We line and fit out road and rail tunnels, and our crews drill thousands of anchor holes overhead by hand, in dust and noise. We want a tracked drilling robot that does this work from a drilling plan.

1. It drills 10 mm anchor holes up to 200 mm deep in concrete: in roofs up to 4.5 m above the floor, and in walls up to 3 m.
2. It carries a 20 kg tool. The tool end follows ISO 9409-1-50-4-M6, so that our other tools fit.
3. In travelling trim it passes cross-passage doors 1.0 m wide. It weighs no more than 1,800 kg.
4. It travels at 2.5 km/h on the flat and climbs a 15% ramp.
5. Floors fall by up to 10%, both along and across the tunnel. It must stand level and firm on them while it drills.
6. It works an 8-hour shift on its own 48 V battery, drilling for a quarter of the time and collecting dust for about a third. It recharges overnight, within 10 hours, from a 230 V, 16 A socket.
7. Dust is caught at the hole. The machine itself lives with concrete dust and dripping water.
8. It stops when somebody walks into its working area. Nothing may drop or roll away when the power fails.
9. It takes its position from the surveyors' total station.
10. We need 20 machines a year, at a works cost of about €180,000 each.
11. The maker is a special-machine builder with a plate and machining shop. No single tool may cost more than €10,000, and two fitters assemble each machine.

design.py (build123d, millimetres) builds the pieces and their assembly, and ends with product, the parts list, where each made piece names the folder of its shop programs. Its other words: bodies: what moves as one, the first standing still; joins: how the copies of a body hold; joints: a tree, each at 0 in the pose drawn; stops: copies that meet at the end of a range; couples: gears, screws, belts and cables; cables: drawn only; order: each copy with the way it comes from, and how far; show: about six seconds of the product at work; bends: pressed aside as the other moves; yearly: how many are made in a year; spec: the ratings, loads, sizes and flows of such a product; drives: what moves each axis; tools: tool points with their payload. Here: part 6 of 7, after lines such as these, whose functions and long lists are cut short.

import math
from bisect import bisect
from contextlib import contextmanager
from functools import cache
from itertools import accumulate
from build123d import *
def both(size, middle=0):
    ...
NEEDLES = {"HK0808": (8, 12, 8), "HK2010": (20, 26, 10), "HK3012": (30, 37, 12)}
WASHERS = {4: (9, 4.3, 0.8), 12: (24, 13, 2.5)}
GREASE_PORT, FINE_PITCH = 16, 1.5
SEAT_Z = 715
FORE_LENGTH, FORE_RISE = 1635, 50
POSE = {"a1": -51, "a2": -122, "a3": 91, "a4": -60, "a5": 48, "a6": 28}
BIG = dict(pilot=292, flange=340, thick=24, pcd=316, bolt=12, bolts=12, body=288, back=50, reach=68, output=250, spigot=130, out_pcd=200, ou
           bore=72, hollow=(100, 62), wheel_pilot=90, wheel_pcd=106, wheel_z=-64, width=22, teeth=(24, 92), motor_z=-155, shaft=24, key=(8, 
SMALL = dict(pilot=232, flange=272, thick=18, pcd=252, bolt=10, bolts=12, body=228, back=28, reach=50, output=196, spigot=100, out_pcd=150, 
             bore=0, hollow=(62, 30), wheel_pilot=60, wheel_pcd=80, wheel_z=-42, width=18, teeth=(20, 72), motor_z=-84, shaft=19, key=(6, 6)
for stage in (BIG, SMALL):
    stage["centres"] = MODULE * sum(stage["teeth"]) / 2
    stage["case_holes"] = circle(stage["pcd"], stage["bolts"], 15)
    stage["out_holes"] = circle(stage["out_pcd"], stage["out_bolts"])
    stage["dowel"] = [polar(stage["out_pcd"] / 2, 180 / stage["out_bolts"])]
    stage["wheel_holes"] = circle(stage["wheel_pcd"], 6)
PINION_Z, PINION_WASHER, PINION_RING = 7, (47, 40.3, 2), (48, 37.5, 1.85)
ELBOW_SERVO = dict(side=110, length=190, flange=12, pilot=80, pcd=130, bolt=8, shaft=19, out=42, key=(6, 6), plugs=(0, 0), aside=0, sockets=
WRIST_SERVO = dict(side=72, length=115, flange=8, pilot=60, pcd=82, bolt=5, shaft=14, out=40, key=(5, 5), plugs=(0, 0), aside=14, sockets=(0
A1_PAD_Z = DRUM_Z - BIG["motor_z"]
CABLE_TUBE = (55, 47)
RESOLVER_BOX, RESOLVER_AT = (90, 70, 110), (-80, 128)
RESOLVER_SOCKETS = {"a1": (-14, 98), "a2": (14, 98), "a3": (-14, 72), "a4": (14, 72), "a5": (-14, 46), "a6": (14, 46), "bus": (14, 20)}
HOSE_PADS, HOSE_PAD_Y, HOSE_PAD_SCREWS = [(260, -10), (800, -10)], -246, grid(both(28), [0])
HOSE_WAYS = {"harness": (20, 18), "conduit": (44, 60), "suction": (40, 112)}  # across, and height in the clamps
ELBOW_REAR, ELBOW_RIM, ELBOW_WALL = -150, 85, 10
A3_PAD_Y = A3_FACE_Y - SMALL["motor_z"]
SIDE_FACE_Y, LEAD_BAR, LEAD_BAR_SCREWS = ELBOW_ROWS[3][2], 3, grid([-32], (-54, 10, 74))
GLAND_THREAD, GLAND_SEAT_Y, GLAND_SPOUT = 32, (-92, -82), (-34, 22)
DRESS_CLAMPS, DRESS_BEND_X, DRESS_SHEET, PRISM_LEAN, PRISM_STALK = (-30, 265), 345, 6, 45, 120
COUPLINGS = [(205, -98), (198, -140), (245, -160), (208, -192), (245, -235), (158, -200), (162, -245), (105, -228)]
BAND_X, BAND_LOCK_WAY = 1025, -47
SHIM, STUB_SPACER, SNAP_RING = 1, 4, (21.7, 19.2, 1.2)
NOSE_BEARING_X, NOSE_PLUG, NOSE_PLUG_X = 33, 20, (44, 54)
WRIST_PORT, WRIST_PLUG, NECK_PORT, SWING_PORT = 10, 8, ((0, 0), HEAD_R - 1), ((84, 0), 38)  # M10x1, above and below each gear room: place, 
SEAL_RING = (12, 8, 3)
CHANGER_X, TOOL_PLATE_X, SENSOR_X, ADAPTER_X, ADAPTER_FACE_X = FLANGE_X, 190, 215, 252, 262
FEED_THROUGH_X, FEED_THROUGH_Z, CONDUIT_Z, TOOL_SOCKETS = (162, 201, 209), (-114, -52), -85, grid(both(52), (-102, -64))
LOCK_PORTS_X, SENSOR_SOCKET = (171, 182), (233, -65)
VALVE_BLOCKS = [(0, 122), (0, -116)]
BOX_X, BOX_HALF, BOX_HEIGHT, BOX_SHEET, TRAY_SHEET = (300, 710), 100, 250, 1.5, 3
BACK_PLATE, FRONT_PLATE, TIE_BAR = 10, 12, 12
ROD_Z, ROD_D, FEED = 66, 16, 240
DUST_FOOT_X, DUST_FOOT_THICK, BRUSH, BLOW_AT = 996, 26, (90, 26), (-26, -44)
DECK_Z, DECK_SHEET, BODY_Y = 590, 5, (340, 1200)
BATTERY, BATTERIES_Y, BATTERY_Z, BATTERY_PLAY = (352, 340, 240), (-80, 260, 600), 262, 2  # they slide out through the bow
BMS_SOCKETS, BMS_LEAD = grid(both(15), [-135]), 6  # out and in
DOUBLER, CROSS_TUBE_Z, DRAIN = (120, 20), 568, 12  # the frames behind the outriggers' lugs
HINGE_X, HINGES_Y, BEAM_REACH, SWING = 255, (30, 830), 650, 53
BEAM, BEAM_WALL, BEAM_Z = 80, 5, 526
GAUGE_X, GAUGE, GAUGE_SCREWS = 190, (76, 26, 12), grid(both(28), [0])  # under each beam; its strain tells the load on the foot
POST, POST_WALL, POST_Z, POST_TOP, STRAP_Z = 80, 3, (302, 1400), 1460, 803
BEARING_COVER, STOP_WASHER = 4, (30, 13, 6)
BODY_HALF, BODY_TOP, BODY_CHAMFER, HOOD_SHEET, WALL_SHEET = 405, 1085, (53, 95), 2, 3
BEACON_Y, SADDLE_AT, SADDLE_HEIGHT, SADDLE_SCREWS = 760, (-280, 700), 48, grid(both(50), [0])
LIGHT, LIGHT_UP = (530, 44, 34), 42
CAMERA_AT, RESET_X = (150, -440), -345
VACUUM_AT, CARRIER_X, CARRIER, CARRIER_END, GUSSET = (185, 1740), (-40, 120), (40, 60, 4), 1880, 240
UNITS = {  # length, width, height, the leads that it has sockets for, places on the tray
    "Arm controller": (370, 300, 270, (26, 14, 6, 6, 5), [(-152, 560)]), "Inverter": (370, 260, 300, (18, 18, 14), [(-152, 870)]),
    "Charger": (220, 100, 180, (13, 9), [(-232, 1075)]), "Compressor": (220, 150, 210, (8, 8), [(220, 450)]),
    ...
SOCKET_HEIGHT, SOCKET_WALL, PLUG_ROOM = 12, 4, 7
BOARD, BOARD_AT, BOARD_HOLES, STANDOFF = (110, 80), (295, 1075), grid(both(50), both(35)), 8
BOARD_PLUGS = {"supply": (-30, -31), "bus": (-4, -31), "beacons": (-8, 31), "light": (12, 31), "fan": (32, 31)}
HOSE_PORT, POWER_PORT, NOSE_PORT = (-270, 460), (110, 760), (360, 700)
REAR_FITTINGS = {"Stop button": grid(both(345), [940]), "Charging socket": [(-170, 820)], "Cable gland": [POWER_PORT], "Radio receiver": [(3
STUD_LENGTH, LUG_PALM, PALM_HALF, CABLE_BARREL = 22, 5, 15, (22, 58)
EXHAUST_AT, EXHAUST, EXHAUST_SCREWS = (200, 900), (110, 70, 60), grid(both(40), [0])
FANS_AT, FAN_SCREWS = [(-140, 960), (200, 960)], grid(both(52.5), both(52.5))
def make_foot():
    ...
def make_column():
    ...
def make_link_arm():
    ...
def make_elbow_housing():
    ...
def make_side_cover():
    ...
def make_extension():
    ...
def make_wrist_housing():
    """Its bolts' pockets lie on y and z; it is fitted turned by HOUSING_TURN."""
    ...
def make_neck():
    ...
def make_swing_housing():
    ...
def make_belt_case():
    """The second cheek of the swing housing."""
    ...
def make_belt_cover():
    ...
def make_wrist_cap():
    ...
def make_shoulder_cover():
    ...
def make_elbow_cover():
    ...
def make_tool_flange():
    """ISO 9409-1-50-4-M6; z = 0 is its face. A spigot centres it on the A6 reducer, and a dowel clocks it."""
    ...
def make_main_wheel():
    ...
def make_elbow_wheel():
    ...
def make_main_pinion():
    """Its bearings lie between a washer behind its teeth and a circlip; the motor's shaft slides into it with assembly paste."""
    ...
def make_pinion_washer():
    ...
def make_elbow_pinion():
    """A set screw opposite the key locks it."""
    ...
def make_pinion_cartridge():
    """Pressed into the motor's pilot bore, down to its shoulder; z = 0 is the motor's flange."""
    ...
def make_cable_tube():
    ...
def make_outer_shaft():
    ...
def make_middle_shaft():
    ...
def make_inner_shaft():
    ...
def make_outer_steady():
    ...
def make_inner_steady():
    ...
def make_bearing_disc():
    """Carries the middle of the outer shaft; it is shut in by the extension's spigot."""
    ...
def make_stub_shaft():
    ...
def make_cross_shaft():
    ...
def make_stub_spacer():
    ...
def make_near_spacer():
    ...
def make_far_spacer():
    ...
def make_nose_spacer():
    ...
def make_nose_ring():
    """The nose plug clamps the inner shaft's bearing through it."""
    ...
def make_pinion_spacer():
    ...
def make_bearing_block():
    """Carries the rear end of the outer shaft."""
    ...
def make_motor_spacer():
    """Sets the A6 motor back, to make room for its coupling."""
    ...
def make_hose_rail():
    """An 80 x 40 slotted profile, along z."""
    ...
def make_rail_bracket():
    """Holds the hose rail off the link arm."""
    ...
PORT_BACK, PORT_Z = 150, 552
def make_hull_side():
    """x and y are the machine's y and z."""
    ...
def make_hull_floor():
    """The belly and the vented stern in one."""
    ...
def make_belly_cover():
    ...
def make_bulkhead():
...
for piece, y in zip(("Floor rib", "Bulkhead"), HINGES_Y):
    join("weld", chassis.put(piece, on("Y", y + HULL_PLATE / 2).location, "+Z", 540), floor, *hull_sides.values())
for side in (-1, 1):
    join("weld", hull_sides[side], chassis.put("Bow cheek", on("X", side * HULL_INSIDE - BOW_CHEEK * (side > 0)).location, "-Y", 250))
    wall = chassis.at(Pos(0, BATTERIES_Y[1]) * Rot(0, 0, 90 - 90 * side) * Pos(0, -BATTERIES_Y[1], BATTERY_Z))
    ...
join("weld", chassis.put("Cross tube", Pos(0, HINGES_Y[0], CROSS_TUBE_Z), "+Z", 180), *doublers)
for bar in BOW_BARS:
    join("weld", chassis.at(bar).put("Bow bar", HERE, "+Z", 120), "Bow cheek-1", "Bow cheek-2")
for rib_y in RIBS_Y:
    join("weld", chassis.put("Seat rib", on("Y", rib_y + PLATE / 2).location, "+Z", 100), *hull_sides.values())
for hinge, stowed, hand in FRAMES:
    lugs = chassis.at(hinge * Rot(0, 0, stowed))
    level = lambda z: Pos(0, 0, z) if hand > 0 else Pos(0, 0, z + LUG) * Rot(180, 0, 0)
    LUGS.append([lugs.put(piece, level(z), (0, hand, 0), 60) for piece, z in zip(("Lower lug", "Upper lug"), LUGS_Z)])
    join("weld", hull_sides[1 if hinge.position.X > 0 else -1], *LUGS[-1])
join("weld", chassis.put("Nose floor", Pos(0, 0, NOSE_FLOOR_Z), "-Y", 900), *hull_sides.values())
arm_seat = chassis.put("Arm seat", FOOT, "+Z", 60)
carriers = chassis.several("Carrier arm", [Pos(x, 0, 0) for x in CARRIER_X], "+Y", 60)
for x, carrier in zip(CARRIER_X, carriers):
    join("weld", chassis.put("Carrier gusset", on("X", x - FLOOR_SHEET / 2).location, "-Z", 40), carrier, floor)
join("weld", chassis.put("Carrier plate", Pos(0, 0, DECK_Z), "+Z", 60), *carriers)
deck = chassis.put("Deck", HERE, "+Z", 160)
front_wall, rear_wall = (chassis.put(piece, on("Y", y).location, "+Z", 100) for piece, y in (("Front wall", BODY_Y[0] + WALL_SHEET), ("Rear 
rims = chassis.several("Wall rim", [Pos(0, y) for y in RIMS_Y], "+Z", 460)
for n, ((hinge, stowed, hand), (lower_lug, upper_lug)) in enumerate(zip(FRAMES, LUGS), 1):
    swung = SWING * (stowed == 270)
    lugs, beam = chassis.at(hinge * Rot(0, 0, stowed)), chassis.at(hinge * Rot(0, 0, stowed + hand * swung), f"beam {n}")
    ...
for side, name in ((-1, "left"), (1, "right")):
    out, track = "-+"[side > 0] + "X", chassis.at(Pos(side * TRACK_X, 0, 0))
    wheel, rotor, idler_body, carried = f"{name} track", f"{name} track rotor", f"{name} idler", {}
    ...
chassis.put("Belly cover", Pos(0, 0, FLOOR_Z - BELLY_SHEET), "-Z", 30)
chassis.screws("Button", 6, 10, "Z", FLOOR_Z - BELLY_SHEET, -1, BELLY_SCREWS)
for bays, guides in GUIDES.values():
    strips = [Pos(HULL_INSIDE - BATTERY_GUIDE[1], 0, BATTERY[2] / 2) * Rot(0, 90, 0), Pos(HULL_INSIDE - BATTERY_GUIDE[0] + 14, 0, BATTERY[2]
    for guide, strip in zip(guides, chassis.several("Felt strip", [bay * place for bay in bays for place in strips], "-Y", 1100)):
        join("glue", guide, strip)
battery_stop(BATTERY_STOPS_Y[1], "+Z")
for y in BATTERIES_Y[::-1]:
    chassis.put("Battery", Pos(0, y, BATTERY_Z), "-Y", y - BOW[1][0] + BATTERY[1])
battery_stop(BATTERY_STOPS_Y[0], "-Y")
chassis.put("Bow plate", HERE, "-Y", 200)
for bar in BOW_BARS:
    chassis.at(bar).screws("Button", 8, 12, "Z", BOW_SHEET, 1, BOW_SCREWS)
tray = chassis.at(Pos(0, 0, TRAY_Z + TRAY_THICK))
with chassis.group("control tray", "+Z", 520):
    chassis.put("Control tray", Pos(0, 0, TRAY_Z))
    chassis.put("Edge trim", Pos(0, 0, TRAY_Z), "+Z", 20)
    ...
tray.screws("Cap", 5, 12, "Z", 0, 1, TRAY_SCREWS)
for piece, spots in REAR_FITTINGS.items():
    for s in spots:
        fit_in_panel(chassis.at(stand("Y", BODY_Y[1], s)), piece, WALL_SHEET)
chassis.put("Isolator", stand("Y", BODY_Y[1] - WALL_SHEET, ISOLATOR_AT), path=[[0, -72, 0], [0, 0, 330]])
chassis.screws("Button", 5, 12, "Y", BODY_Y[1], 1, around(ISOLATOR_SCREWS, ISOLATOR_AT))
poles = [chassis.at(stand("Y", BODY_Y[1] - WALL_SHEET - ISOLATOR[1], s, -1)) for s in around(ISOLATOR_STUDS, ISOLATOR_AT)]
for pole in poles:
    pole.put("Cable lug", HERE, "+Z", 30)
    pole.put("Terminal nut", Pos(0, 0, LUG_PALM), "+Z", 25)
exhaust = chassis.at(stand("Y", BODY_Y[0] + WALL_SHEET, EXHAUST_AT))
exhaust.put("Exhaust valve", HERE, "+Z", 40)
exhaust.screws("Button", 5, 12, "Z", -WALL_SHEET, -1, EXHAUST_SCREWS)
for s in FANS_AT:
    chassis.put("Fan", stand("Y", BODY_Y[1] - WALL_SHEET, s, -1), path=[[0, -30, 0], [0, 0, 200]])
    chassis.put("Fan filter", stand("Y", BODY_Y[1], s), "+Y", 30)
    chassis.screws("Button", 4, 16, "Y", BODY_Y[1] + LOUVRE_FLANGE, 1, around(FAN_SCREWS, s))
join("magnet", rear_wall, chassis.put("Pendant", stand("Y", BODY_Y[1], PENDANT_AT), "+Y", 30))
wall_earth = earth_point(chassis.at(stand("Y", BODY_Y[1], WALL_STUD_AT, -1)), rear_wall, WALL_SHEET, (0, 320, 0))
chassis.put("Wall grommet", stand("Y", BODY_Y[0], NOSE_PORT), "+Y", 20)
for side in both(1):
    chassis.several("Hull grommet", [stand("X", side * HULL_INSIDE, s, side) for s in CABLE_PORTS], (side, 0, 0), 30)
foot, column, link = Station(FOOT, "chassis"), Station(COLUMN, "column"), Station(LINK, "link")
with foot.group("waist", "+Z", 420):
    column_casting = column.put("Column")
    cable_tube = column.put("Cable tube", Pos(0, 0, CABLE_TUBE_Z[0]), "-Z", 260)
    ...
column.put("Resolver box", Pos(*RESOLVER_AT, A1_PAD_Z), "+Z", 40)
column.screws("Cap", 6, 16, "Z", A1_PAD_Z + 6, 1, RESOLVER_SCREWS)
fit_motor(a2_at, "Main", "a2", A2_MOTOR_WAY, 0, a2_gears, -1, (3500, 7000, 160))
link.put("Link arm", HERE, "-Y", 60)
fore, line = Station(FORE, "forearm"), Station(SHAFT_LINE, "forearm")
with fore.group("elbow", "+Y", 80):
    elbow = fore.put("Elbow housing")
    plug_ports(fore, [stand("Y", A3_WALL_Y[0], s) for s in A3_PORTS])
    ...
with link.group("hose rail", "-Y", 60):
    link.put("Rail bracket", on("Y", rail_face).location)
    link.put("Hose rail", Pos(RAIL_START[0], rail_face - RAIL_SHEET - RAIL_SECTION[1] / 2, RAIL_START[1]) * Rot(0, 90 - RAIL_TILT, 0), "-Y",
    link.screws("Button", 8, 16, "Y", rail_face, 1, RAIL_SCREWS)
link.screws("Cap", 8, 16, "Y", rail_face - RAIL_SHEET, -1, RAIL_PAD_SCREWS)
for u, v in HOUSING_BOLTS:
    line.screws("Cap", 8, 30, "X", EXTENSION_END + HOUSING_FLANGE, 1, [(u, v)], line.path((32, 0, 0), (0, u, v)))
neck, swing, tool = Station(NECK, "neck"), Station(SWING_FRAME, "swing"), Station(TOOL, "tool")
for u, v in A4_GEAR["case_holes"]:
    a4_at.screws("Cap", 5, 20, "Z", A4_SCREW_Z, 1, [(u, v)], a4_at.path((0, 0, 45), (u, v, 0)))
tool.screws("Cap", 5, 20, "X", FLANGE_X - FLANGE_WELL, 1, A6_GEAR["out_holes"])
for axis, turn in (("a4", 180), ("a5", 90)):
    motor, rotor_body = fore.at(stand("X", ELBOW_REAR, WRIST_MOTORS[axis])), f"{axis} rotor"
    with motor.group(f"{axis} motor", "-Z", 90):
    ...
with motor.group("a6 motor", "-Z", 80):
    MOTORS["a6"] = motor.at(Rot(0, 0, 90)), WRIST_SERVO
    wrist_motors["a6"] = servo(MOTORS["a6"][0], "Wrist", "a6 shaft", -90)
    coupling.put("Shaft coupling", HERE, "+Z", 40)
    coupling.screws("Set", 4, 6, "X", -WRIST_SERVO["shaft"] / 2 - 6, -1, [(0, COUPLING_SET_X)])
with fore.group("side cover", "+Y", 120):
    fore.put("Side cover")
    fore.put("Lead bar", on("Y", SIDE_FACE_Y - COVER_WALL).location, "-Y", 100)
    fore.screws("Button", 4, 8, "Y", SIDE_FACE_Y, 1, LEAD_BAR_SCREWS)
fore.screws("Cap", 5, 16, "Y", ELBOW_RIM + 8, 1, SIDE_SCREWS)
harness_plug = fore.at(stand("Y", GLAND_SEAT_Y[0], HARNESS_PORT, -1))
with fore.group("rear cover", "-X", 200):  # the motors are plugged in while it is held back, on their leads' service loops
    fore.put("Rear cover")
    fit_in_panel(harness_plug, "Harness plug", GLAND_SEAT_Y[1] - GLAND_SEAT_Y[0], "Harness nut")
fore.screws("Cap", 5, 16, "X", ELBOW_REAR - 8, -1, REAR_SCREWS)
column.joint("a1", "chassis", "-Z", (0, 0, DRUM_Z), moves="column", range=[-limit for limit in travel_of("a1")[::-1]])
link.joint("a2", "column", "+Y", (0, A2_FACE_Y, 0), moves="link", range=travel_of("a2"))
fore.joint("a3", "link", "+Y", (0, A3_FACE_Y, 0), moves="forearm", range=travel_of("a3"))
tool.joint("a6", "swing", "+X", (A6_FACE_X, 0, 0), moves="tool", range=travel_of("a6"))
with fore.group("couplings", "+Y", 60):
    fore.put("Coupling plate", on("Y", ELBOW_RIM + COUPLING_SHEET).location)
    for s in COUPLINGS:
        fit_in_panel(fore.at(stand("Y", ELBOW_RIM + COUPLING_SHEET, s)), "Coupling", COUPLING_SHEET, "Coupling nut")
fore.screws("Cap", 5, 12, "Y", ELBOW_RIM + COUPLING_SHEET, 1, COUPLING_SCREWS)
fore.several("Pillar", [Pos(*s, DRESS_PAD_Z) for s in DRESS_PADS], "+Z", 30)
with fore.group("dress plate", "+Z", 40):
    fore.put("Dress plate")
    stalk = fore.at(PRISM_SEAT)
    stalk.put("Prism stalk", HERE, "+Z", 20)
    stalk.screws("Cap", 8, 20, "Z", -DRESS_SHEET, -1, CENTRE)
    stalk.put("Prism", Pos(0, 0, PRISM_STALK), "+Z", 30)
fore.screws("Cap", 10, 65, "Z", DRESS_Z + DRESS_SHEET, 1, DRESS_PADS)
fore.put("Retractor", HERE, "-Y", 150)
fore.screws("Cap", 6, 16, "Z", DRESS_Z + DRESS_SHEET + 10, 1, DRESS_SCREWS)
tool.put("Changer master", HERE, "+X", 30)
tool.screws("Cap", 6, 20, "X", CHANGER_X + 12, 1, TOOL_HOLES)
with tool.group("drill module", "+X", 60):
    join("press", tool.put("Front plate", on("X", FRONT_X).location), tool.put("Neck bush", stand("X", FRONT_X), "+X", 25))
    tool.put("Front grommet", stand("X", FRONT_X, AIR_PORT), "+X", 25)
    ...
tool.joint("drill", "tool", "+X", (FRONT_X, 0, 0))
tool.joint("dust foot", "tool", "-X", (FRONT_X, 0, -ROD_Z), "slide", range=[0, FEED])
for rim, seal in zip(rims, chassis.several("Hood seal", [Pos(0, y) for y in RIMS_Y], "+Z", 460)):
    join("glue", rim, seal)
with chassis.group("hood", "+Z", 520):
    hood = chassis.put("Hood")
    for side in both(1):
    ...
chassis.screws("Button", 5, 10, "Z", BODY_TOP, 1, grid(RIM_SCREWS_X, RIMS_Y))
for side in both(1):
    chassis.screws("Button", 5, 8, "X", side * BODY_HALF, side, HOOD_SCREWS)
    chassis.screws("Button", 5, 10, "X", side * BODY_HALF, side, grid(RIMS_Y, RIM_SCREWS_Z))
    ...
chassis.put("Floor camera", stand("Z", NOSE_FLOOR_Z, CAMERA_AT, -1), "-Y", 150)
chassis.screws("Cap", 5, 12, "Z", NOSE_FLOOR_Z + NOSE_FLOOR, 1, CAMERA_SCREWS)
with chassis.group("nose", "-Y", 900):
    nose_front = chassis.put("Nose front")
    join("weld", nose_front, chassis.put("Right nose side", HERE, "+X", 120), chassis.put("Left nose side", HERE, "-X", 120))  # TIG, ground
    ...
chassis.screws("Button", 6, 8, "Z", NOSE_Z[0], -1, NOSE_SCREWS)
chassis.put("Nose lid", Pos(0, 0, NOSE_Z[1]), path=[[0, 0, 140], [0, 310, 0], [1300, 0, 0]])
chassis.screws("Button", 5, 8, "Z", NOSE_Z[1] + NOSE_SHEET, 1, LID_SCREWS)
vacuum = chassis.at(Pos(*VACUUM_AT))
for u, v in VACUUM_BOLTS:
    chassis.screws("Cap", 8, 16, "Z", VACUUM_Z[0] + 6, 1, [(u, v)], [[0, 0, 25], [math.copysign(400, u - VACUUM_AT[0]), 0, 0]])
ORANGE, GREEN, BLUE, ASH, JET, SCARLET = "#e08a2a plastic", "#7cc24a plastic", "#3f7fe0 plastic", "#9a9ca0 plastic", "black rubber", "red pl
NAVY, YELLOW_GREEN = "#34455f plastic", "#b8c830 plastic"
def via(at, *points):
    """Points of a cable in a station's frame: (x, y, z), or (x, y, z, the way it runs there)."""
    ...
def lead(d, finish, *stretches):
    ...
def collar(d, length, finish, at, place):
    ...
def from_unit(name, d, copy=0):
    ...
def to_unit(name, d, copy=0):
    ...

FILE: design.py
def arch(start, end, d=6):
    """Two stretches, with the crown of an arch between them."""
    (ax, ay, az), (bx, by, bz) = start[-1][1], end[0][1]
    across, span = Vector(bx - ax, by - ay, 0).normalized(), math.dist((ax, ay), (bx, by))
    top = max(az, bz) + max(4 * d, min(0.6 * span, 130))
    crown = [(ax + (bx - ax) * f, ay + (by - ay) * f, top, tuple(across)) for f in ((0.5,) if span < 250 else (0.25, 0.75))]
    return start + via(chassis, *crown) + end


def patch(source, load, d, finish, copy=0):
    lead(d, finish, arch(from_unit(source, d), to_unit(load, d, copy), d))


SLOT_X = sum(TRAY_SLOT[0]) / 2


def down_the_slot(start, y, d=6):
    return arch(start, via(chassis, (SLOT_X, y, 760, "-Z"), (SLOT_X, y, DECK_Z + 4, "-Z")), d)

def under_deck(start, y, onward):
    """Down the slot, and flat over the batteries to the next stretch."""
    way = Vector(onward[0][1][0] - SLOT_X, onward[0][1][1] - y, 0).normalized()
    return down_the_slot(start, y) + via(chassis, (SLOT_X + 32 * way.X, y + 32 * way.Y, DECK_Z - 30, tuple(way))) + onward


def motor_plug(axis, k):
    at, size = MOTORS[axis]
    x, y, z = servo_sockets(size)[k]
    return via(at, (x, y, z, "+Y" if size["plugs"][k] else "+X"))


TERMINAL_Z = BATTERY_Z + BATTERY[2] + 11
for x, finish, slot_y in ((120, SCARLET, 770), (-120, JET, 795)):
    for a, b in zip(BATTERIES_Y, BATTERIES_Y[1:]):
        lead(18, finish, via(chassis, (x, a + 11, TERMINAL_Z, "+Y"), (x, b - 11, TERMINAL_Z, "+Y")))
    lead(18, finish, down_the_slot(from_unit("Contactor box", 18), slot_y, 18), via(chassis, (0.2 * x + 50, slot_y - 80, TERMINAL_Z + 8), (0.7 * x, 540, TERMINAL_Z, "-Y"), (0.7 * x, 10, TERMINAL_Z, "-Y"), (0.92 * x, BATTERIES_Y[0] + 6, TERMINAL_Z)))
BMS_Z, CROSS_GAP_Z = BATTERY_Z + BATTERY[2] + SOCKET_HEIGHT - 2, (BATTERY_Z + BATTERY[2] + CROSS_TUBE_Z - BEAM / 2) / 2
bms_out, bms_in = ([(u, y + v) for y in BATTERIES_Y[::-1]] for u, v in BMS_SOCKETS)
lead(BMS_LEAD, GREEN, down_the_slot(from_unit("Computer", BMS_LEAD), 490), via(chassis, (*bms_in[0], BMS_Z, "-Z")))
for (x0, y0), (x1, y1) in zip(bms_out, bms_in[1:]):
    under_tube = [(0, y, CROSS_GAP_Z, "-Y") for y in both(-BEAM / 2, HINGES_Y[0]) if y1 < y < y0]
    lead(BMS_LEAD, GREEN, via(chassis, (x0, y0, BMS_Z, "+Z"), (x0, y0 - 26, BMS_Z + 26, "-Y"), *under_tube, (x1, y1 + 26, BMS_Z + 26, "-Y"), (x1, y1, BMS_Z, "-Z")))
behind_wall = lambda u, v: via(chassis, (u, BODY_Y[1] - 34, v, "+Y"))
for pole, shift, finish in zip(poles, both(14), (SCARLET, JET)):
    lead(18, SCARLET, from_unit("Contactor box", 18), via(chassis, (70, 1100, 850 + shift, "-X")), via(pole, *[(CABLE_BARREL[1] + run, 0, CABLE_BARREL[0] / 2, "-X") for run in (90, 0)]))
    patch("Contactor box", "Inverter", 18, finish)
u, v = REAR_FITTINGS["Charging socket"][0]
lead(9, JET, from_unit("Breaker box", 9), via(chassis, (-50, 1085, 825), (u + 20, 1120, v + 4)), behind_wall(u, v))
for name, d in (("Charger", 13), ("Compressor", 8), ("Converter", 8), ("Track drive", 20), ("Jack drive", 8)):
    for copy in range(len(UNITS[name][-1])):
        patch("Contactor box", name, d, JET, copy)
for row in (("Inverter", "Breaker box", 14, ORANGE), ("Breaker box", "Arm controller", 14, ORANGE), ("Breaker box", "Charger", 9, JET), *[("Breaker box", "Load relays", 9, JET)] * 2,
            ("Converter", "Computer", 6, ASH), ("Converter", "Safety controller", 6, ASH), *[("Computer", name, 6, GREEN) for name in ("Arm controller", "Safety controller", "Load relays")],
            *[("Safety controller", name, 5, ASH) for name in ("Arm controller", "Contactor box", "Load relays")], ("Arm controller", "Safety controller", 6, GREEN)):
    patch(*row)
for name in ("Track drive", "Jack drive"):
    patch("Computer", name, 6, GREEN)
    for copy in range(len(UNITS[name][-1])):
        patch("Safety controller", name, 5, ASH, copy)
        if copy:
            lead(6, GREEN, arch(from_unit(name, 6, copy - 1), to_unit(name, 6, copy)))
lead(4, YELLOW_GREEN, from_unit("Breaker box", 4), via(chassis, (-40, 1140, 885)), via(wall_earth, (0, -25, 6), (0, 0, 0, "+Y")))
lead(4, YELLOW_GREEN, from_unit("Breaker box", 4), via(chassis, (-90, 1040, 925), (-340, 1030, 880)), via(hood_earth, (0, -40, 12), (0, 0, 0, "+Y")))
for u, v in REAR_FITTINGS["Stop button"] + REAR_FITTINGS["Radio receiver"]:
    lead(5, ASH, from_unit("Safety controller", 5), via(chassis, (200, 1010, v + 10), (u, 1110, v, "+Y")), behind_wall(u, v))
on_board = lambda u, v, way: via(tray, (BOARD_AT[0] + u, BOARD_AT[1] + v, STANDOFF + 12, way))
lead(5, ASH, arch(from_unit("Converter", 5), on_board(*BOARD_PLUGS["supply"], "-Z")))
lead(5, GREEN, arch(from_unit("Computer", 5), on_board(*BOARD_PLUGS["bus"], "-Z")))
for u, v in FANS_AT:
    lead(4, JET, on_board(*BOARD_PLUGS["fan"], "+Z"), via(chassis, (290, 1130, 840), (u + 100, BODY_Y[1] - 24, v - 75), (u + 60, BODY_Y[1] - 22, v - 40, "-X")))
for side in both(1):
    lead(4, JET, on_board(*BOARD_PLUGS["beacons"], "+Z"), via(chassis, (250, 1040, 930), (side * 240, 840, 990)), via(chassis.at(on_shoulder(side)), (0, 0, -34, "+Z")))
for k, (start, end) in enumerate(((on_board(*BOARD_PLUGS["light"], "+Z") + via(chassis, (330, 1040, 830)), via(brow, (0, LIGHT_UP, -40, "+Z"), (0, LIGHT_UP, 0, "+Z"))),
                                  (from_unit("Safety controller", 5), via(brow, (RESET_X + 40, LIGHT_UP - 20, -110), (RESET_X, LIGHT_UP, -34, "+Z"))),
                                  (from_unit("Computer", 5), via(chassis, (CAMERA_AT[0] + 20, CAMERA_AT[1] + 20, 700), (*CAMERA_AT, NOSE_FLOOR_Z, "-Z"))))):
    x = NOSE_PORT[0] + 8 * (k - 1)
    lead(5, ASH, start, via(chassis, (x - 20, 740, 860), (x, 560, 760), (x, 400, NOSE_PORT[1], "-Y"), (x, 300, NOSE_PORT[1], "-Y"), (x - 50, -280, 720)), end)
lead(9, JET, from_unit("Load relays", 9), via(chassis, (220, 1030, 810), *[(POWER_PORT[0], BODY_Y[1] + y, POWER_PORT[1], "+Y") for y in (-38, 32)], (20, 1500, 660), (10, 1820, 680), (120, 1925, 900), (175, 1965, 1480),
                                              (VACUUM_AT[0], VACUUM_AT[1] + VACUUM_R, 1600, "-Y")))

# Tracks and outriggers
for copy, (side, name) in enumerate(((-1, "left track"), (1, "right track"))):
    for k, (d, finish) in enumerate(((22, ORANGE), (7, ASH))):
        plug = motor_plug(name, k)
        x, y, z = plug[0][1]
        lead(d, finish, down_the_slot(from_unit("Track drive", d, copy), (958 if side < 0 else 860) + 22 * k, d), via(chassis, (x, y, z + 120, "-Z")), plug)
for n, (lugs, beam, scanner, switch, hand) in enumerate(OUTRIGGERS):
    slots = iter(range(500 + 62 * n, 800, 10))
    port = lambda v, w: via(lugs, (-PORT_BACK + v, hand * -130, PORT_Z + w + 4, (0, hand, 0)), (-PORT_BACK + v, hand * -30, PORT_Z + w, (0, hand, 0)))
    inboard = lambda v, w: port(v, w) + via(lugs, (-70 + v, hand * (62 - v), PORT_Z + w))
    for k, finish in enumerate((ORANGE, ASH)):
        x, y, shift = BEAM_REACH + CAP_LEADS[k][0], CAP_LEADS[k][1], 9 * k
        lead(7, finish, under_deck(from_unit("Jack drive", 7, n), next(slots), inboard(-shift, 4)),
             via(beam, (60, hand * (66 + shift), PORT_Z + 6), (380, hand * (48 + shift), 578), (530, y + hand * 14, 600, (1, -0.2 * hand, 0.35)), (586, y, 680), (x, y, STRAP_Z - 20, "+Z"), (x, y, POST_Z[1] + 4, "+Z"),
                 ((x + BEAM_REACH) / 2, y, POST_Z[1] + 32, "+X"), (BEAM_REACH, y, POST_Z[1] + 4, "-Z"), (BEAM_REACH, y, JACK_Z + 280, "-Z")))
    for d, finish, drop, end in ((6, GREEN, 0, [(-20, hand * 43, -22, "+Z")]), (5, JET, 7, [(-26, 0, -84), (-20, -hand * 43, -22, "+Z")])):
        lead(d, finish, under_deck(from_unit("Safety controller", d), next(slots), inboard(9, 2 - drop)),
             via(beam, *[(x, hand * y, z - drop) for x, y, z in ((70, 54, PORT_Z - 8), (260, 50, 500), (480, 56, 420), (660, 62, 345))]), via(scanner, *end))
    for d, place in ((19, (380, hand * 52.5, 578, (1, -0.1 * hand, 0.1))), (15, (260, hand * 50, 496.5, (1, 0, -0.3)))):
        collar(d, 5, JET, beam, place)
    lead(5, ASH, under_deck(from_unit("Safety controller", 5), next(slots), port(-2, -8)), via(lugs, (-PORT_BACK, hand * 10, 500, "-Z")), via(switch, (68, hand * 80, -8, (0, -hand, 0)), (68, hand * 9, -6, (0, -hand, 0))))
    lead(5, JET, under_deck(from_unit("Safety controller", 5), next(slots), inboard(-9, -6)),
         via(beam, (20, hand * 54, 520), (90, hand * 48, 492), (118, hand * 20, 478), (GAUGE_X - GAUGE[0] / 2, 0, BEAM_Z - BEAM / 2 - GAUGE[2] / 2, "+X")))

# Arm harness: it twists between the hull and the tube's seal, and has a loop at the shoulder and one at the elbow
TUBE_MOUTH = (0, 0, A1_PAD_Z + 12, "+Z")
lead(26, JET, arch(from_unit("Arm controller", 26), via(chassis, (SLOT_X, 470, 800, "-Z"), (SLOT_X, 470, 630, "-Z")), 26), via(chassis, (SLOT_X, 392, 552, "-Y"), (30, 220, 596), (0, 85, 630, "-Y"), (0, 0, SEAT_Z, "+Z")), via(column, TUBE_MOUTH))
box_plug = lambda name, way: via(column, (RESOLVER_AT[0] + RESOLVER_SOCKETS[name][0], RESOLVER_AT[1] + RESOLVER_BOX[1] / 2 + 14, A1_PAD_Z + RESOLVER_SOCKETS[name][1], way))
lead(12, ORANGE, via(column, TUBE_MOUTH, (-6, 60, 450), (-70, 112, 500), (-170, 140, 530)), motor_plug("a1", 0))
lead(12, ORANGE, via(column, TUBE_MOUTH, (-8, 80, 440), (-11, 230, 490)), motor_plug("a2", 0))
lead(7, GREEN, box_plug("a1", "+Y"), via(column, (-130, 225, 490), (-200, 150, 580)), motor_plug("a1", 1))
lead(7, GREEN, box_plug("a2", "+Y"), via(column, (-40, 280, 460)), motor_plug("a2", 1))
lead(10, GREEN, via(column, TUBE_MOUTH, (-10, 70, 400), (-12, 190, 385), (-40, 228, 376)), box_plug("bus", "-Y"))
BREAKOUT = (-5, -90, 425)  # here the four resolver leads from the elbow leave the harness, for the resolver box
for k, (name, d) in enumerate((("a3", 7), ("a4", 5), ("a5", 5), ("a6", 5))):
    x, z = RESOLVER_AT[0] + RESOLVER_SOCKETS[name][0], A1_PAD_Z + RESOLVER_SOCKETS[name][1] + 8 * (k % 2)
    lead(d, GREEN, via(column, (*BREAKOUT, "+Y"), (-22, 0, 440 - 8 * k), (-24, 90, z, "+Y"), (-24, 190, z, "+Y"), ((x - 24) / 2, 226 - 12 * (k % 2), z, "-X")), box_plug(name, "-Y"))


def in_clamps(line_name):
    return via(link, *[(x + end, HOSE_PAD_Y - HOSE_WAYS[line_name][1], z, "+X") for x, z in HOSE_PADS for end in both(40)])


lead(20, JET, via(column, TUBE_MOUTH, BREAKOUT, (0, -200, 385), (90, -285, 390), (205, -292, 470)), via(link, (40, -276, -10, "+X")), in_clamps("harness"), via(link, (1040, -290, 5), (1250, -305, 95)),
     via(fore, (-290, -285, 22), (-362, -200, 52), (-312, -124, 6)), via(harness_plug, (GLAND_SPOUT[0], 0, GLAND_SPOUT[1], "+X")))
IN_COVER = via(harness_plug, (0, 0, -GLAND_DEEP, "-Z"))


def service_loop(n):
    """One turn of 300 under the A6 motor, which lets the rear cover come back 220 with the motors plugged in."""
    x = ELBOW_REAR - 18 - 9 * n
    return IN_COVER + via(fore, (x, -12, -14, "+Y"), (x, 60, -14, "+Y"), (x, 92, -45, "-Z"), (x, 60, -76, "-Y"), (x, -16, -76, "-Y"), (x, -48, -45, "+Z"))


for k, finish in enumerate((ORANGE, GREEN)):
    y = A3_PAD_Y - servo_sockets(ELBOW_SERVO)[k][2]
    lead(7, finish, service_loop(k), via(fore, (-168 - 9 * k, -5, -4, "+Y"), (-168 - 9 * k, 90, -2, "+Y"), (-150, 135, 25 + 8 * k), (LEAD_BAR_SCREWS[0][0], SIDE_FACE_Y - 10, 36 + 9 * k, "+X"), (28, y + 6, -6, "-Z")), motor_plug("a3", k))
    x = ELBOW_REAR + servo_sockets(WRIST_SERVO)[k][2]
    lead(5, finish, service_loop(2 + k), via(fore, (x, -5, -4, "+Y"), (x, 88, 4), (x, 112, 85, "+Z")), motor_plug("a4", k))
    lead(5, finish, service_loop(4 + k), via(fore, (x, -52, 16, "+Z")), motor_plug("a5", k))
    lead(5, finish, service_loop(6 + k), motor_plug("a6", k))

# Dress pack: a conduit with the hammer's supply, the bus and the air, and the suction hose beside it. Each hangs in a bight of 2 m, which A1 and A2 draw on
EYE = (BAND_X + 11, BAND_EYE[0], FORE_RISE + BAND_EYE[1], "+X")
SLACK_LOOP = [(1160, -112, 25, (1, 0, -1.5)), (1215, -114, -85, (1, 0, -1.8)), (1290, -120, -160, (1, -0.1, -0.5)), (1385, -130, -174, (1, -0.1, 0.15)), (1470, -138, -138, (1, -0.1, 0.7))]
MARKER = (-368, -50, 256, (3, 2.4, 1))
CONDUIT_START = via(chassis, (*HOSE_PORT, 1030, "+Z"))
lead(44, JET, CONDUIT_START, via(chassis, (*HOSE_PORT, 1120, "+Z"), (-350, 500, 1240), (-455, 560, 1100), (-515, 540, 800), (-615, 400, 640), (-635, 255, 740), (-580, 225, 895), (-470, 190, 1135)), via(link, (60, -306, -10, "+X")),
     in_clamps("conduit"), via(link, (1020, -335, 50)),
     via(fore, (-150, -352, 20), (-330, -295, 112), (-420, -145, 208), MARKER, (-215, 0, RETRACTOR_Z, "+X"), (DRESS_CLAMPS[1] + 45, 0, RETRACTOR_Z, "+X"), (470, -88, 262), (760, -122, 140), EYE,
         *SLACK_LOOP), via(tool, (60, 8, -130), (FEED_THROUGH_X[0], 0, CONDUIT_Z, "+X")))
for place in SLACK_LOOP:
    collar(68, 28, JET, fore, place)
collar(54, 26, "white plastic", fore, MARKER)
for name, d, finish in (("Load relays", 9, JET), ("Computer", 6, GREEN)):
    start = from_unit(name, d)
    x, y, _ = start[0][1]
    lead(d, finish, start, via(chassis, (x - 15, y - 15, 900), ((x + HOSE_PORT[0]) / 2, (y + HOSE_PORT[1]) / 2, 975)), CONDUIT_START)
air_port = lambda side: (side * (EXHAUST[0] / 2 + 12), 0, EXHAUST[2] / 2, "-X")
lead(8, BLUE, from_unit("Compressor", 8), via(chassis, (315, 392, 872)), via(exhaust, air_port(1)))
lead(8, BLUE, via(exhaust, air_port(-1)), via(chassis, (0, 385, 950), (-200, 440, 980)), CONDUIT_START)
lead(5, ASH, from_unit("Safety controller", 5), via(chassis, (200, 760, 930), (200, 520, 905)), via(exhaust, (0, 0, EXHAUST[2] + SOCKET_HEIGHT - 2, "-Z")))
HOSE_JOINT = via(link, (60, -358, -40, (1, 0, 0.15)))
lead(BIG_HOSE, NAVY, via(chassis, (VACUUM_AT[0] + VACUUM_INLET[0] - 48, VACUUM_AT[1] + VACUUM_INLET[1], 1578, "-X"), (-150, 1600, 1560), (-160, 1380, 1450), (-262, 1000, 1215), *[(SADDLE_AT[0], SADDLE_AT[1] + end, BODY_TOP + SADDLE_HEIGHT, "-Y") for end in (30, -30)],
                         (-385, 520, 1120), (-510, 450, 800), (-615, 220, 625), (-640, -70, 730), (-585, -90, 905), (-495, 90, 1135)), HOSE_JOINT)
HUNG = [(530, -165, 228), (1425, -202, -40)]
lead(40, JET, HOSE_JOINT, in_clamps("suction"), via(link, (1000, -385, 45)),
     via(fore, (-160, -395, 60), (-280, -260, 165), (-190, -140, 255), *[(x + end, *HOSE_EYE, "+X") for x in HOSE_EYES_X for end in both(14)], HUNG[0], (690, -170, 30), (885, -170, -205), (1170, -200, -236), (1348, -200, -62), HUNG[1],
         (1505, -205, -55), (1640, -215, -205), (1685, -240, -410), (1830, -280, -625)),
     via(tool, (850, 170, -300), (930, 200, -130)), via(nose, (DUST_FOOT_X + DUST_FOOT_THICK - 20, 84, -16, "-Y")))
collar(46, 12, JET, fore, (1640, -215, -205, (1, -0.2, -2)))
for hose_at, conduit_at in zip(HUNG, ((530, -100, 242), SLACK_LOOP[3][:3])):  # straps tie the hose to the conduit
    lead(8, JET, via(fore, hose_at, conduit_at))
coupling_mouth = lambda k, way: (COUPLINGS[k][0], ELBOW_RIM + 49, COUPLINGS[k][1], way)
for k, finish in enumerate((BLUE, BLUE, ASH, GREEN)):
    x, z = COUPLINGS[k]
    lead(8, finish, via(fore, coupling_mouth(k, "+Y"), (x - 45, 182 + 3 * k, z + 22), (55 - 6 * k, 190, 45 - 9 * k), (-5 - 8 * k, 135, 185), (-90, 60 - 4 * k, 280 - 6 * k), (-200, 28, RETRACTOR_Z + 14 - 9 * k, "-X")))
collar(42, 8, JET, fore, (-17, 135, 185, (-1, -0.9, 1.6)))
for k, finish in ((4, BLUE), (5, GREEN)):
    x, z = COUPLINGS[k]
    lead(8, finish, via(fore, coupling_mouth(k, "+Y"), (x + 60, 175, z + 6), (385 - 25 * (k - 4), 110, -150), (370 - 25 * (k - 4), -40, -70), (330, -110, 60), (420, -85, 255)))

# Drill module: all its lines come through the changer, whose own valve locks and unlocks it
for x in LOCK_PORTS_X:
    lead(4, BLUE, via(tool, (x, 40, CONDUIT_Z, "+Y"), (x, 80, -45, "+Z"), (x, 46, 0, "-Y")))
mains, valve_lead, air, bus = ((FEED_THROUGH_X[2], *s, "+X") for s in TOOL_SOCKETS)
(_, top), (_, low), hammer_terminal = *VALVE_BLOCKS, (HAMMER_REAR + 75, -60, -36)
through_back = lambda y, z: [(x, y, z, "+X") for x in both(10, BOX_X[0] + BACK_PLATE / 2)]
lead(9, JET, via(tool, mains, (ADAPTER_X, -55, -106, "+X"), *through_back(*BOX_PORTS[2]), (390, -56, -92), (*hammer_terminal, "+Z")))
lead(4, YELLOW_GREEN, via(tool, (*hammer_terminal, "-Z"), (412, -70, -100)), via(box_earth, (0, 0, 0, "+Y")))
lead(6, GREEN, via(tool, bus, (232, 74, -30), (215, 80, 45), (186, 45, 92), (ADAPTER_X - 42, 20, top - 19, "+X")))
lead(5, GREEN, via(tool, (ADAPTER_X - 42, -20, top - 19, "-X"), (186, -45, 92), (210, -92, 40), (*SENSOR_SOCKET, 0, "+Y")))
for side, start, d, finish in ((1, air, 6, BLUE), (-1, valve_lead, 5, ASH)):
    lead(d, finish, via(tool, start, (234, 72 * side, start[2] - 28, "-Z"), (205, 58 * side, -168, "-X"), (176, 34 * side, -150), (ADAPTER_X - 50, 20 * side, low - 16.5, "+X")))
    lead(6, GREEN, via(tool, (ADAPTER_X - 42, 20 * side, top + 19, "-X"), (190, 20 * side, top + 50), (240, 14 * side, top + 72, "+X"), (276, 8 * side, top + 14, "-Z"), *through_back(4 * side, BOX_PORTS[0][1]),
                       (375, 26 * side, 90), (HAMMER_REAR + 75, 26 * side, 37, "-Z")))
u, v = BOX_PORTS[1]
for shift, end, bend in ((-4, PISTON_X - FEED - 14, 30), (4, PISTON_X + 36, -30)):
    lead(5, BLUE, via(tool, (ADAPTER_X - 19, 40, v - 10 + shift, "+Y"), (255, 60, v - 4 + shift, "+X"), *through_back(u - 2, v + shift), (end + bend, 52, -80), (end, 25, -ROD_Z, "-Y")))
# The rod lock's air comes from the valve block's supply, ahead of its regulator
lead(4, BLUE, via(tool, (ADAPTER_X - 10, 40, v - 10, "+Y"), (258, 52, v - 9, "+X"), *through_back(u - 5.2, v), (FRONT_X - 42, 40, -94), (FRONT_X - 12, 25, -ROD_Z, "-Y")))
lead(5, BLUE, via(tool, (ADAPTER_X - 30, 40, v - 22, "+Y"), (255, 58, v - 18, "+X"), *through_back(u + 4.5, v), (BOX_X[1], *AIR_PORT, "+X"), (850, 22, -104), (935, -20, -72)), via(nose, (DUST_FOOT_X + 8, *BLOW_AT, "+X")))

FEED_LINE = [(0, 0, 0, 0, 0, 0), (2.4, 1.8, -1, 1.6, -2.2, -0.5), (4.6, 3.65, -2.1, 3, -4.2, -1), (6.6, 5.6, -3.25, 4.35, -6.1, -1.5), (8.35, 7.55, -4.5, 5.55, -7.75, -2)]  # A1 to A6, at even steps of the feed
SHOW = [{"move": {**dict(zip(POSE, FEED_LINE[k])), "dust foot": FEED * k / 4, "drill": 540 * n}, "seconds": 0.35 if n <= 4 else 0.2, "steady": True} for n, k in enumerate((1, 2, 3, 4, 3, 2, 1, 0), 1)]
SHOW += [{"move": {"a1": 50, "a2": 22, "a3": -50, "a4": 60, "a5": -75, "a6": -90}, "seconds": 1.6},
         {"move": dict.fromkeys(POSE, 0), "seconds": 1.4},
         {"move": {**{f"leg {n}": 120 for n in (1, 2, 3, 4)}, "left track": 120, "right track": 120}, "seconds": 1.2}]


if __name__ == "__main__":
    assembly = Compound(children=[
        PLACES["Hull floor"][0] * make_hull_floor(),  # Hull floor-1
        *[at * make_hull_side() for at in PLACES["Hull side"]],  # Hull side
        PLACES["Floor rib"][0] * make_floor_rib(),  # Floor rib-1
        PLACES["Bulkhead"][0] * make_bulkhead(),  # Bulkhead-1
        *[at * make_bow_cheek() for at in PLACES["Bow cheek"]],  # Bow cheek
        *[at * make_battery_guide() for at in PLACES["Battery guide"]],  # Battery guide
        *[at * make_battery_rail() for at in PLACES["Battery rail"]],  # Battery rail
        *[at * make_doubler() for at in PLACES["Doubler"]],  # Doubler
        PLACES["Cross tube"][0] * make_cross_tube(),  # Cross tube-1
        *[at * make_bow_bar() for at in PLACES["Bow bar"]],  # Bow bar
        *[at * make_seat_rib() for at in PLACES["Seat rib"]],  # Seat rib
        *[at * make_lower_lug() for at in PLACES["Lower lug"]],  # Lower lug
        *[at * make_upper_lug() for at in PLACES["Upper lug"]],  # Upper lug
        PLACES["Nose floor"][0] * make_nose_floor(),  # Nose floor-1
        PLACES["Arm seat"][0] * make_arm_seat(),  # Arm seat-1
        *[at * make_carrier_arm() for at in PLACES["Carrier arm"]],  # Carrier arm
        *[at * make_carrier_gusset() for at in PLACES["Carrier gusset"]],  # Carrier gusset
        PLACES["Carrier plate"][0] * make_carrier_plate(),  # Carrier plate-1
        PLACES["Deck"][0] * make_deck(),  # Deck-1
        PLACES["Front wall"][0] * make_front_wall(),  # Front wall-1
        PLACES["Rear wall"][0] * make_rear_wall(),  # Rear wall-1
        *[at * make_wall_rim() for at in PLACES["Wall rim"]],  # Wall rim
        *[at * make_hood_seal() for at in PLACES["Hood seal"]],  # Hood seal
        *[at * make_hinge_sleeve() for at in PLACES["Hinge sleeve"]],  # Hinge sleeve
        *[at * make_beam() for at in PLACES["Beam"]],  # Beam
        *[at * make_lock_ear() for at in PLACES["Lock ear"]],  # Lock ear
        *[at * make_beam_plate() for at in PLACES["Beam plate"]],  # Beam plate
        *[at * make_hinge_bush() for at in PLACES["Hinge bush"]],  # Hinge bush
        *[at * make_hinge_pin() for at in PLACES["Hinge pin"]],  # Hinge pin
        *[at * make_beam_switch() for at in PLACES["Beam switch"]],  # Beam switch
        *[at * make_load_gauge() for at in PLACES["Load gauge"]],  # Load gauge
        *[at * make_plunger_body() for at in PLACES["Plunger body"]],  # Plunger body
        *[at * make_plunger_pin() for at in PLACES["Plunger pin"]],  # Plunger pin
        *[at * make_post() for at in PLACES["Post"]],  # Post
        *[at * make_post_ledge() for at in PLACES["Post ledge"]],  # Post ledge
        *[at * make_leg() for at in PLACES["Leg"]],  # Leg
        *[at * make_leg_plug() for at in PLACES["Leg plug"]],  # Leg plug
        *[at * make_jack_screw() for at in PLACES["Jack screw"]],  # Jack screw
        *[at * make_jack_nut() for at in PLACES["Jack nut"]],  # Jack nut
        *[at * make_ring(*STOP_WASHER) for at in PLACES["Stop washer"]],  # Stop washer
        *[at * make_leg_slide() for at in PLACES["Leg slide"]],  # Leg slide
        *[at * make_slide_sleeve() for at in PLACES["Slide sleeve"]],  # Slide sleeve
        *[at * make_thrust_block() for at in PLACES["Thrust block"]],  # Thrust block
        *[at * make_race("2052", True) for at in PLACES["Bearing 2052 outer"]],  # Bearing 2052 outer
        *[at * make_race("2052", False) for at in PLACES["Bearing 2052 inner"]],  # Bearing 2052 inner
        *[at * make_bearing_cover() for at in PLACES["Bearing cover"]],  # Bearing cover

        *[at * make_ring(32, 20, 8) for at in PLACES["Lock nut"]],  # Lock nut
        *[at * make_jack_motor() for at in PLACES["Jack motor"]],  # Jack motor
        *[at * make_jack_output() for at in PLACES["Jack output"]],  # Jack output
        *[at * make_leg_guide() for at in PLACES["Leg guide"]],  # Leg guide
        *[at * make_shoe() for at in PLACES["Shoe"]],  # Shoe
        *[at * make_foot_plate() for at in PLACES["Foot plate"]],  # Foot plate
        *[at * make_sole() for at in PLACES["Sole"]],  # Sole
        *[at * make_cable_strap() for at in PLACES["Cable strap"]],  # Cable strap
        *[at * make_post_cap() for at in PLACES["Post cap"]],  # Post cap
        *[at * make_post_clamp() for at in PLACES["Post clamp"]],  # Post clamp
        *[at * make_scanner_guard() for at in PLACES["Scanner guard"]],  # Scanner guard
        *[at * make_scanner_base() for at in PLACES["Scanner base"]],  # Scanner base
        *[at * make_scanner_head() for at in PLACES["Scanner head"]],  # Scanner head
        *[at * make_scanner_optics() for at in PLACES["Scanner optics"]],  # Scanner optics
        *[at * make_hub_spindle() for at in PLACES["Hub spindle"]],  # Hub spindle
        *[at * make_hub_drum() for at in PLACES["Hub drum"]],  # Hub drum
        *[at * make_hub_sun() for at in PLACES["Hub sun"]],  # Hub sun
        *[at * make_servo("Track") for at in PLACES["Track servo"]],  # Track servo
        *[at * make_rotor("Track") for at in PLACES["Track rotor"]],  # Track rotor
        *[at * make_sprocket() for at in PLACES["Sprocket"]],  # Sprocket
        *[at * make_frame_plate() for at in PLACES["Frame plate"]],  # Frame plate
        *[at * make_frame_web() for at in PLACES["Frame web"]],  # Frame web
        *[at * make_frame_mount() for at in PLACES["Frame mount"]],  # Frame mount
        *[at * make_idler_axle() for at in PLACES["Idler axle"]],  # Idler axle
        *[at * make_idler() for at in PLACES["Idler"]],  # Idler
        *[at * make_race("6205", True) for at in PLACES["Bearing 6205 outer"]],  # Bearing 6205 outer
        *[at * make_race("6205", False) for at in PLACES["Bearing 6205 inner"]],  # Bearing 6205 inner
        *[at * make_yoke_bar() for at in PLACES["Yoke bar"]],  # Yoke bar
        *[at * make_yoke_arm() for at in PLACES["Yoke arm"]],  # Yoke arm
        *[at * make_idler_spacer() for at in PLACES["Idler spacer"]],  # Idler spacer
        *[at * make_roller_spacer() for at in PLACES["Roller spacer"]],  # Roller spacer
        *[at * make_t_nut() for at in PLACES["T nut"]],  # T nut
        *[at * make_ring(*WASHERS[12]) for at in PLACES["Washer M12"]],  # Washer M12
        *[at * make_roller_axle() for at in PLACES["Roller axle"]],  # Roller axle
        *[at * make_roller() for at in PLACES["Roller"]],  # Roller
        *[at * make_race("6204", True) for at in PLACES["Bearing 6204 outer"]],  # Bearing 6204 outer
        *[at * make_race("6204", False) for at in PLACES["Bearing 6204 inner"]],  # Bearing 6204 inner
        *[at * make_nut(24, 16, 14.8) for at in PLACES["Tension nut"]],  # Tension nut
        *[at * make_track_belt() for at in PLACES["Track belt"]],  # Track belt
        PLACES["Belly cover"][0] * make_belly_cover(),  # Belly cover-1
        *[at * make_felt_strip() for at in PLACES["Felt strip"]],  # Felt strip
        *[at * make_battery_stop() for at in PLACES["Battery stop"]],  # Battery stop
        *[at * make_battery() for at in PLACES["Battery"]],  # Battery
        PLACES["Bow plate"][0] * make_bow_plate(),  # Bow plate-1
        PLACES["Control tray"][0] * make_control_tray(),  # Control tray-1
        PLACES["Edge trim"][0] * make_edge_trim(),  # Edge trim-1
        PLACES["Arm controller"][0] * make_unit("Arm controller"),  # Arm controller-1
        PLACES["Inverter"][0] * make_unit("Inverter"),  # Inverter-1
        PLACES["Charger"][0] * make_unit("Charger"),  # Charger-1
        PLACES["Compressor"][0] * make_unit("Compressor"),  # Compressor-1
        *[at * make_unit("Track drive") for at in PLACES["Track drive"]],  # Track drive
        *[at * make_unit("Jack drive") for at in PLACES["Jack drive"]],  # Jack drive
        PLACES["Computer"][0] * make_unit("Computer"),  # Computer-1
        PLACES["Safety controller"][0] * make_unit("Safety controller"),  # Safety controller-1
        PLACES["Converter"][0] * make_unit("Converter"),  # Converter-1
        PLACES["Load relays"][0] * make_unit("Load relays"),  # Load relays-1
        PLACES["Contactor box"][0] * make_unit("Contactor box"),  # Contactor box-1
        PLACES["Breaker box"][0] * make_unit("Breaker box"),  # Breaker box-1
        *[at * make_standoff() for at in PLACES["Standoff"]],  # Standoff
        PLACES["Interface board"][0] * make_interface_board(),  # Interface board-1
        *[at * make_fitting(40, 32, 6) for at in PLACES["Stop button"]],  # Stop button
        *[at * make_ring(30, PANEL_THREAD, 6) for at in PLACES["Panel nut"]],  # Panel nut
        PLACES["Isolator"][0] * make_isolator(),  # Isolator-1
        *[at * make_cable_lug() for at in PLACES["Cable lug"]],  # Cable lug
        *[at * make_nut(18, 12, 10.8) for at in PLACES["Terminal nut"]],  # Terminal nut
        PLACES["Exhaust valve"][0] * make_exhaust_valve(),  # Exhaust valve-1
        PLACES["Charging socket"][0] * make_fitting(52, 48, 2),  # Charging socket-1
        PLACES["Cable gland"][0] * make_fitting(27, 26, 5, bore=9.2),  # Cable gland-1
        PLACES["Radio receiver"][0] * make_fitting(50, 40, 14),  # Radio receiver-1
        *[at * make_fan() for at in PLACES["Fan"]],  # Fan
        *[at * make_fan_filter() for at in PLACES["Fan filter"]],  # Fan filter
        PLACES["Pendant"][0] * make_pendant(),  # Pendant-1
        *[at * make_earth_stud() for at in PLACES["Earth stud"]],  # Earth stud
        *[at * make_earth_lug() for at in PLACES["Earth lug"]],  # Earth lug
        *[at * make_nut(8, 5, 4.7) for at in PLACES["Earth nut"]],  # Earth nut
        PLACES["Wall grommet"][0] * make_grommet("Wall grommet"),  # Wall grommet-1
        *[at * make_grommet("Hull grommet") for at in PLACES["Hull grommet"]],  # Hull grommet
        *[at * make_dowel(16, 40) for at in PLACES["Dowel 16x40"]],  # Dowel 16x40
        PLACES["Column"][0] * make_column(),  # Column-1
        PLACES["Cable tube"][0] * make_cable_tube(),  # Cable tube-1
        PLACES["Tube seal"][0] * make_tube_seal(),  # Tube seal-1
        *[at * make_plug(GREASE_PORT, 8) for at in PLACES["Grease plug"]],  # Grease plug
        *[at * make_plug(GREASE_PORT, 8) for at in PLACES["Relief plug"]],  # Relief plug
        *[at * make_reducer_case("Main") for at in PLACES["Main reducer case"]],  # Main reducer case
        *[at * make_reducer_output("Main") for at in PLACES["Main reducer output"]],  # Main reducer output
        *[at * make_reducer_input("Main") for at in PLACES["Main reducer input"]],  # Main reducer input
        *[at * make_o_ring(BIG["pilot"]) for at in PLACES["Main O ring"]],  # Main O ring
        *[at * make_dowel(10, 24) for at in PLACES["Dowel 10x24"]],  # Dowel 10x24
        *[at * make_main_wheel() for at in PLACES["Main wheel"]],  # Main wheel
        PLACES["Shaft seal"][0] * make_ring(BIG["bore"], CABLE_TUBE[0], 8),  # Shaft seal-1
        PLACES["Foot"][0] * make_foot(),  # Foot-1
        *[at * make_servo("Main") for at in PLACES["Main servo"]],  # Main servo
        *[at * make_rotor("Main") for at in PLACES["Main rotor"]],  # Main rotor
        *[at * make_main_pinion() for at in PLACES["Main pinion"]],  # Main pinion
        *[at * make_pinion_cartridge() for at in PLACES["Pinion cartridge"]],  # Pinion cartridge
        *[at * make_pinion_washer() for at in PLACES["Pinion washer"]],  # Pinion washer
        *[at * make_pinion_race(True) for at in PLACES["Bearing 6008 outer"]],  # Bearing 6008 outer
        *[at * make_pinion_race(False) for at in PLACES["Bearing 6008 inner"]],  # Bearing 6008 inner
        *[at * make_ring(*PINION_RING[:2], 1.75) for at in PLACES["Circlip"]],  # Circlip
        PLACES["Resolver box"][0] * make_resolver_box(),  # Resolver box-1
        PLACES["Sealing cap"][0] * make_ring(BIG["bore"], 0, 9),  # Sealing cap-1
        PLACES["Link arm"][0] * make_link_arm(),  # Link arm-1
        PLACES["Shoulder cover"][0] * make_shoulder_cover(),  # Shoulder cover-1
        *[at * make_hose_clamp() for at in PLACES["Hose clamp"]],  # Hose clamp
        PLACES["Elbow housing"][0] * make_elbow_housing(),  # Elbow housing-1
        PLACES["A4 tension hub"][0] * make_tension_hub("Motor", ROLLER_LIFTS["a4"]),  # A4 tension hub-1
        PLACES["A4 tension roller"][0] * make_tension_roller("Motor"),  # A4 tension roller-1
        PLACES["A5 tension hub"][0] * make_tension_hub("Motor", ROLLER_LIFTS["a5"]),  # A5 tension hub-1
        PLACES["A5 tension roller"][0] * make_tension_roller("Motor"),  # A5 tension roller-1
        PLACES["A6 tension hub"][0] * make_tension_hub("Wrist", ROLLER_LIFTS["a6"]),  # A6 tension hub-1
        PLACES["A6 tension roller"][0] * make_tension_roller("Wrist"),  # A6 tension roller-1
        PLACES["Elbow reducer case"][0] * make_reducer_case("Elbow"),  # Elbow reducer case-1
        PLACES["Elbow reducer output"][0] * make_reducer_output("Elbow"),  # Elbow reducer output-1
        PLACES["Elbow reducer input"][0] * make_reducer_input("Elbow"),  # Elbow reducer input-1
        PLACES["Elbow O ring"][0] * make_o_ring(SMALL["pilot"]),  # Elbow O ring-1
        PLACES["Elbow wheel"][0] * make_elbow_wheel(),  # Elbow wheel-1
        PLACES["Elbow servo"][0] * make_servo("Elbow"),  # Elbow servo-1
        PLACES["Elbow rotor"][0] * make_rotor("Elbow"),  # Elbow rotor-1
        PLACES["Elbow pinion"][0] * make_elbow_pinion(),  # Elbow pinion-1
        PLACES["Bearing block"][0] * make_bearing_block(),  # Bearing block-1
        *[at * make_plain_bearing(*NEEDLES["HK3012"]) for at in PLACES["Needle cup HK3012"]],  # Needle cup HK3012
        PLACES["Needle cup HK2010"][0] * make_plain_bearing(*NEEDLES["HK2010"]),  # Needle cup HK2010-1
        *[at * make_plain_bearing(*NEEDLES["HK0808"]) for at in PLACES["Needle cup HK0808"]],  # Needle cup HK0808
        PLACES["Bearing disc"][0] * make_bearing_disc(),  # Bearing disc-1
        PLACES["Elbow cover"][0] * make_elbow_cover(),  # Elbow cover-1
        PLACES["Rail bracket"][0] * make_rail_bracket(),  # Rail bracket-1
        PLACES["Hose rail"][0] * make_hose_rail(),  # Hose rail-1
        PLACES["Extension"][0] * make_extension(),  # Extension-1
        PLACES["Band clamp"][0] * make_band_clamp(),  # Band clamp-1
        PLACES["Dowel 6x16"][0] * make_dowel(6, 16),  # Dowel 6x16-1
        PLACES["Wrist housing"][0] * make_wrist_housing(),  # Wrist housing-1
        PLACES["Neck"][0] * make_neck(),  # Neck-1
        *[at * make_race("F688", True) for at in PLACES["Bearing F688 outer"]],  # Bearing F688 outer
        *[at * make_race("F688", False) for at in PLACES["Bearing F688 inner"]],  # Bearing F688 inner
        *[at * make_race("688", True) for at in PLACES["Bearing 688 outer"]],  # Bearing 688 outer
        *[at * make_race("688", False) for at in PLACES["Bearing 688 inner"]],  # Bearing 688 inner
        PLACES["Stub shaft"][0] * make_stub_shaft(),  # Stub shaft-1
        *[at * make_stub_spacer() for at in PLACES["Stub spacer"]],  # Stub spacer
        *[at * make_ring(32, 26, SHIM) for at in PLACES["Shim 26x32"]],  # Shim 26x32
        PLACES["Shim 10x16"][0] * make_ring(16, 10, SHIM),  # Shim 10x16-1
        PLACES["Shim 8x14"][0] * make_ring(14, 8, SHIM),  # Shim 8x14-1
        *[at * make_mitre_gear() for at in PLACES["Mitre wheel"]],  # Mitre wheel
        PLACES["Inner shaft"][0] * make_inner_shaft(),  # Inner shaft-1
        *[at * make_mitre_gear() for at in PLACES["Mitre pinion"]],  # Mitre pinion
        PLACES["Middle shaft"][0] * make_middle_shaft(),  # Middle shaft-1
        *[at * make_race("6804", True) for at in PLACES["Bearing 6804 outer"]],  # Bearing 6804 outer
        *[at * make_race("6804", False) for at in PLACES["Bearing 6804 inner"]],  # Bearing 6804 inner
        PLACES["Bevel pinion"][0] * make_bevel_pinion(),  # Bevel pinion-1
        PLACES["Pinion spacer"][0] * make_pinion_spacer(),  # Pinion spacer-1
        PLACES["Snap ring"][0] * make_ring(*SNAP_RING),  # Snap ring-1
        PLACES["Sealing ring"][0] * make_ring(*SEAL_RING),  # Sealing ring-1
        *[at * make_plug(WRIST_PORT, WRIST_PLUG) for at in PLACES["Wrist plug"]],  # Wrist plug
        PLACES["Nose spacer"][0] * make_nose_spacer(),  # Nose spacer-1
        PLACES["Washer M4"][0] * make_ring(*WASHERS[4]),  # Washer M4-1
        PLACES["Nose ring"][0] * make_nose_ring(),  # Nose ring-1
        PLACES["Nose plug"][0] * make_plug(NOSE_PLUG, NOSE_PLUG_X[1] - NOSE_PLUG_X[0]),  # Nose plug-1
        *[at * make_inner_steady() for at in PLACES["Inner steady"]],  # Inner steady
        PLACES["A4 gear case"][0] * make_gear_case("A4"),  # A4 gear case-1
        PLACES["A4 gear output"][0] * make_gear_output("A4"),  # A4 gear output-1
        PLACES["A4 gear input"][0] * make_gear_input("A4"),  # A4 gear input-1
        *[at * make_outer_steady() for at in PLACES["Outer steady"]],  # Outer steady
        PLACES["Outer shaft"][0] * make_outer_shaft(),  # Outer shaft-1
        PLACES["A5 gear case"][0] * make_gear_case("A5"),  # A5 gear case-1
        PLACES["A5 gear output"][0] * make_gear_output("A5"),  # A5 gear output-1
        PLACES["A5 gear input"][0] * make_gear_input("A5"),  # A5 gear input-1
        PLACES["Bevel wheel"][0] * make_bevel_wheel(),  # Bevel wheel-1
        PLACES["Swing housing"][0] * make_swing_housing(),  # Swing housing-1
        PLACES["Cross shaft"][0] * make_cross_shaft(),  # Cross shaft-1
        PLACES["Far spacer"][0] * make_far_spacer(),  # Far spacer-1
        PLACES["Near spacer"][0] * make_near_spacer(),  # Near spacer-1
        PLACES["A6 gear case"][0] * make_gear_case("A6"),  # A6 gear case-1
        PLACES["A6 gear output"][0] * make_gear_output("A6"),  # A6 gear output-1
        PLACES["A6 gear input"][0] * make_gear_input("A6"),  # A6 gear input-1
        PLACES["Dowel 5x12"][0] * make_dowel(5, 12),  # Dowel 5x12-1
        *[at * make_dowel(4, 16) for at in PLACES["Dowel 4x16"]],  # Dowel 4x16
        PLACES["Wrist cap"][0] * make_wrist_cap(),  # Wrist cap-1
        PLACES["Belt case"][0] * make_belt_case(),  # Belt case-1
        PLACES["Bearing 6808 outer"][0] * make_race("6808", True),  # Bearing 6808 outer-1
        PLACES["Bearing 6808 inner"][0] * make_race("6808", False),  # Bearing 6808 inner-1
        *[at * make_wrist_pulley() for at in PLACES["Wrist pulley"]],  # Wrist pulley
        PLACES["Wrist belt"][0] * make_belt("Wrist"),  # Wrist belt-1
        PLACES["Belt cover"][0] * make_belt_cover(),  # Belt cover-1
        PLACES["Tool flange"][0] * make_tool_flange(),  # Tool flange-1
        PLACES["Dowel 6x14"][0] * make_dowel(6, 14),  # Dowel 6x14-1
        PLACES["A4 shaft pulley"][0] * make_shaft_pulley("a4"),  # A4 shaft pulley-1
        PLACES["A5 shaft pulley"][0] * make_shaft_pulley("a5"),  # A5 shaft pulley-1
        *[at * make_servo("Wrist") for at in PLACES["Wrist servo"]],  # Wrist servo
        *[at * make_rotor("Wrist") for at in PLACES["Wrist rotor"]],  # Wrist rotor
        PLACES["A4 motor pulley"][0] * make_motor_pulley("a4"),  # A4 motor pulley-1
        *[at * make_belt("Motor") for at in PLACES["Motor belt"]],  # Motor belt
        PLACES["A5 motor pulley"][0] * make_motor_pulley("a5"),  # A5 motor pulley-1
        PLACES["Motor spacer"][0] * make_motor_spacer(),  # Motor spacer-1
        PLACES["Shaft coupling"][0] * make_shaft_coupling(),  # Shaft coupling-1
        PLACES["Side cover"][0] * make_side_cover(),  # Side cover-1
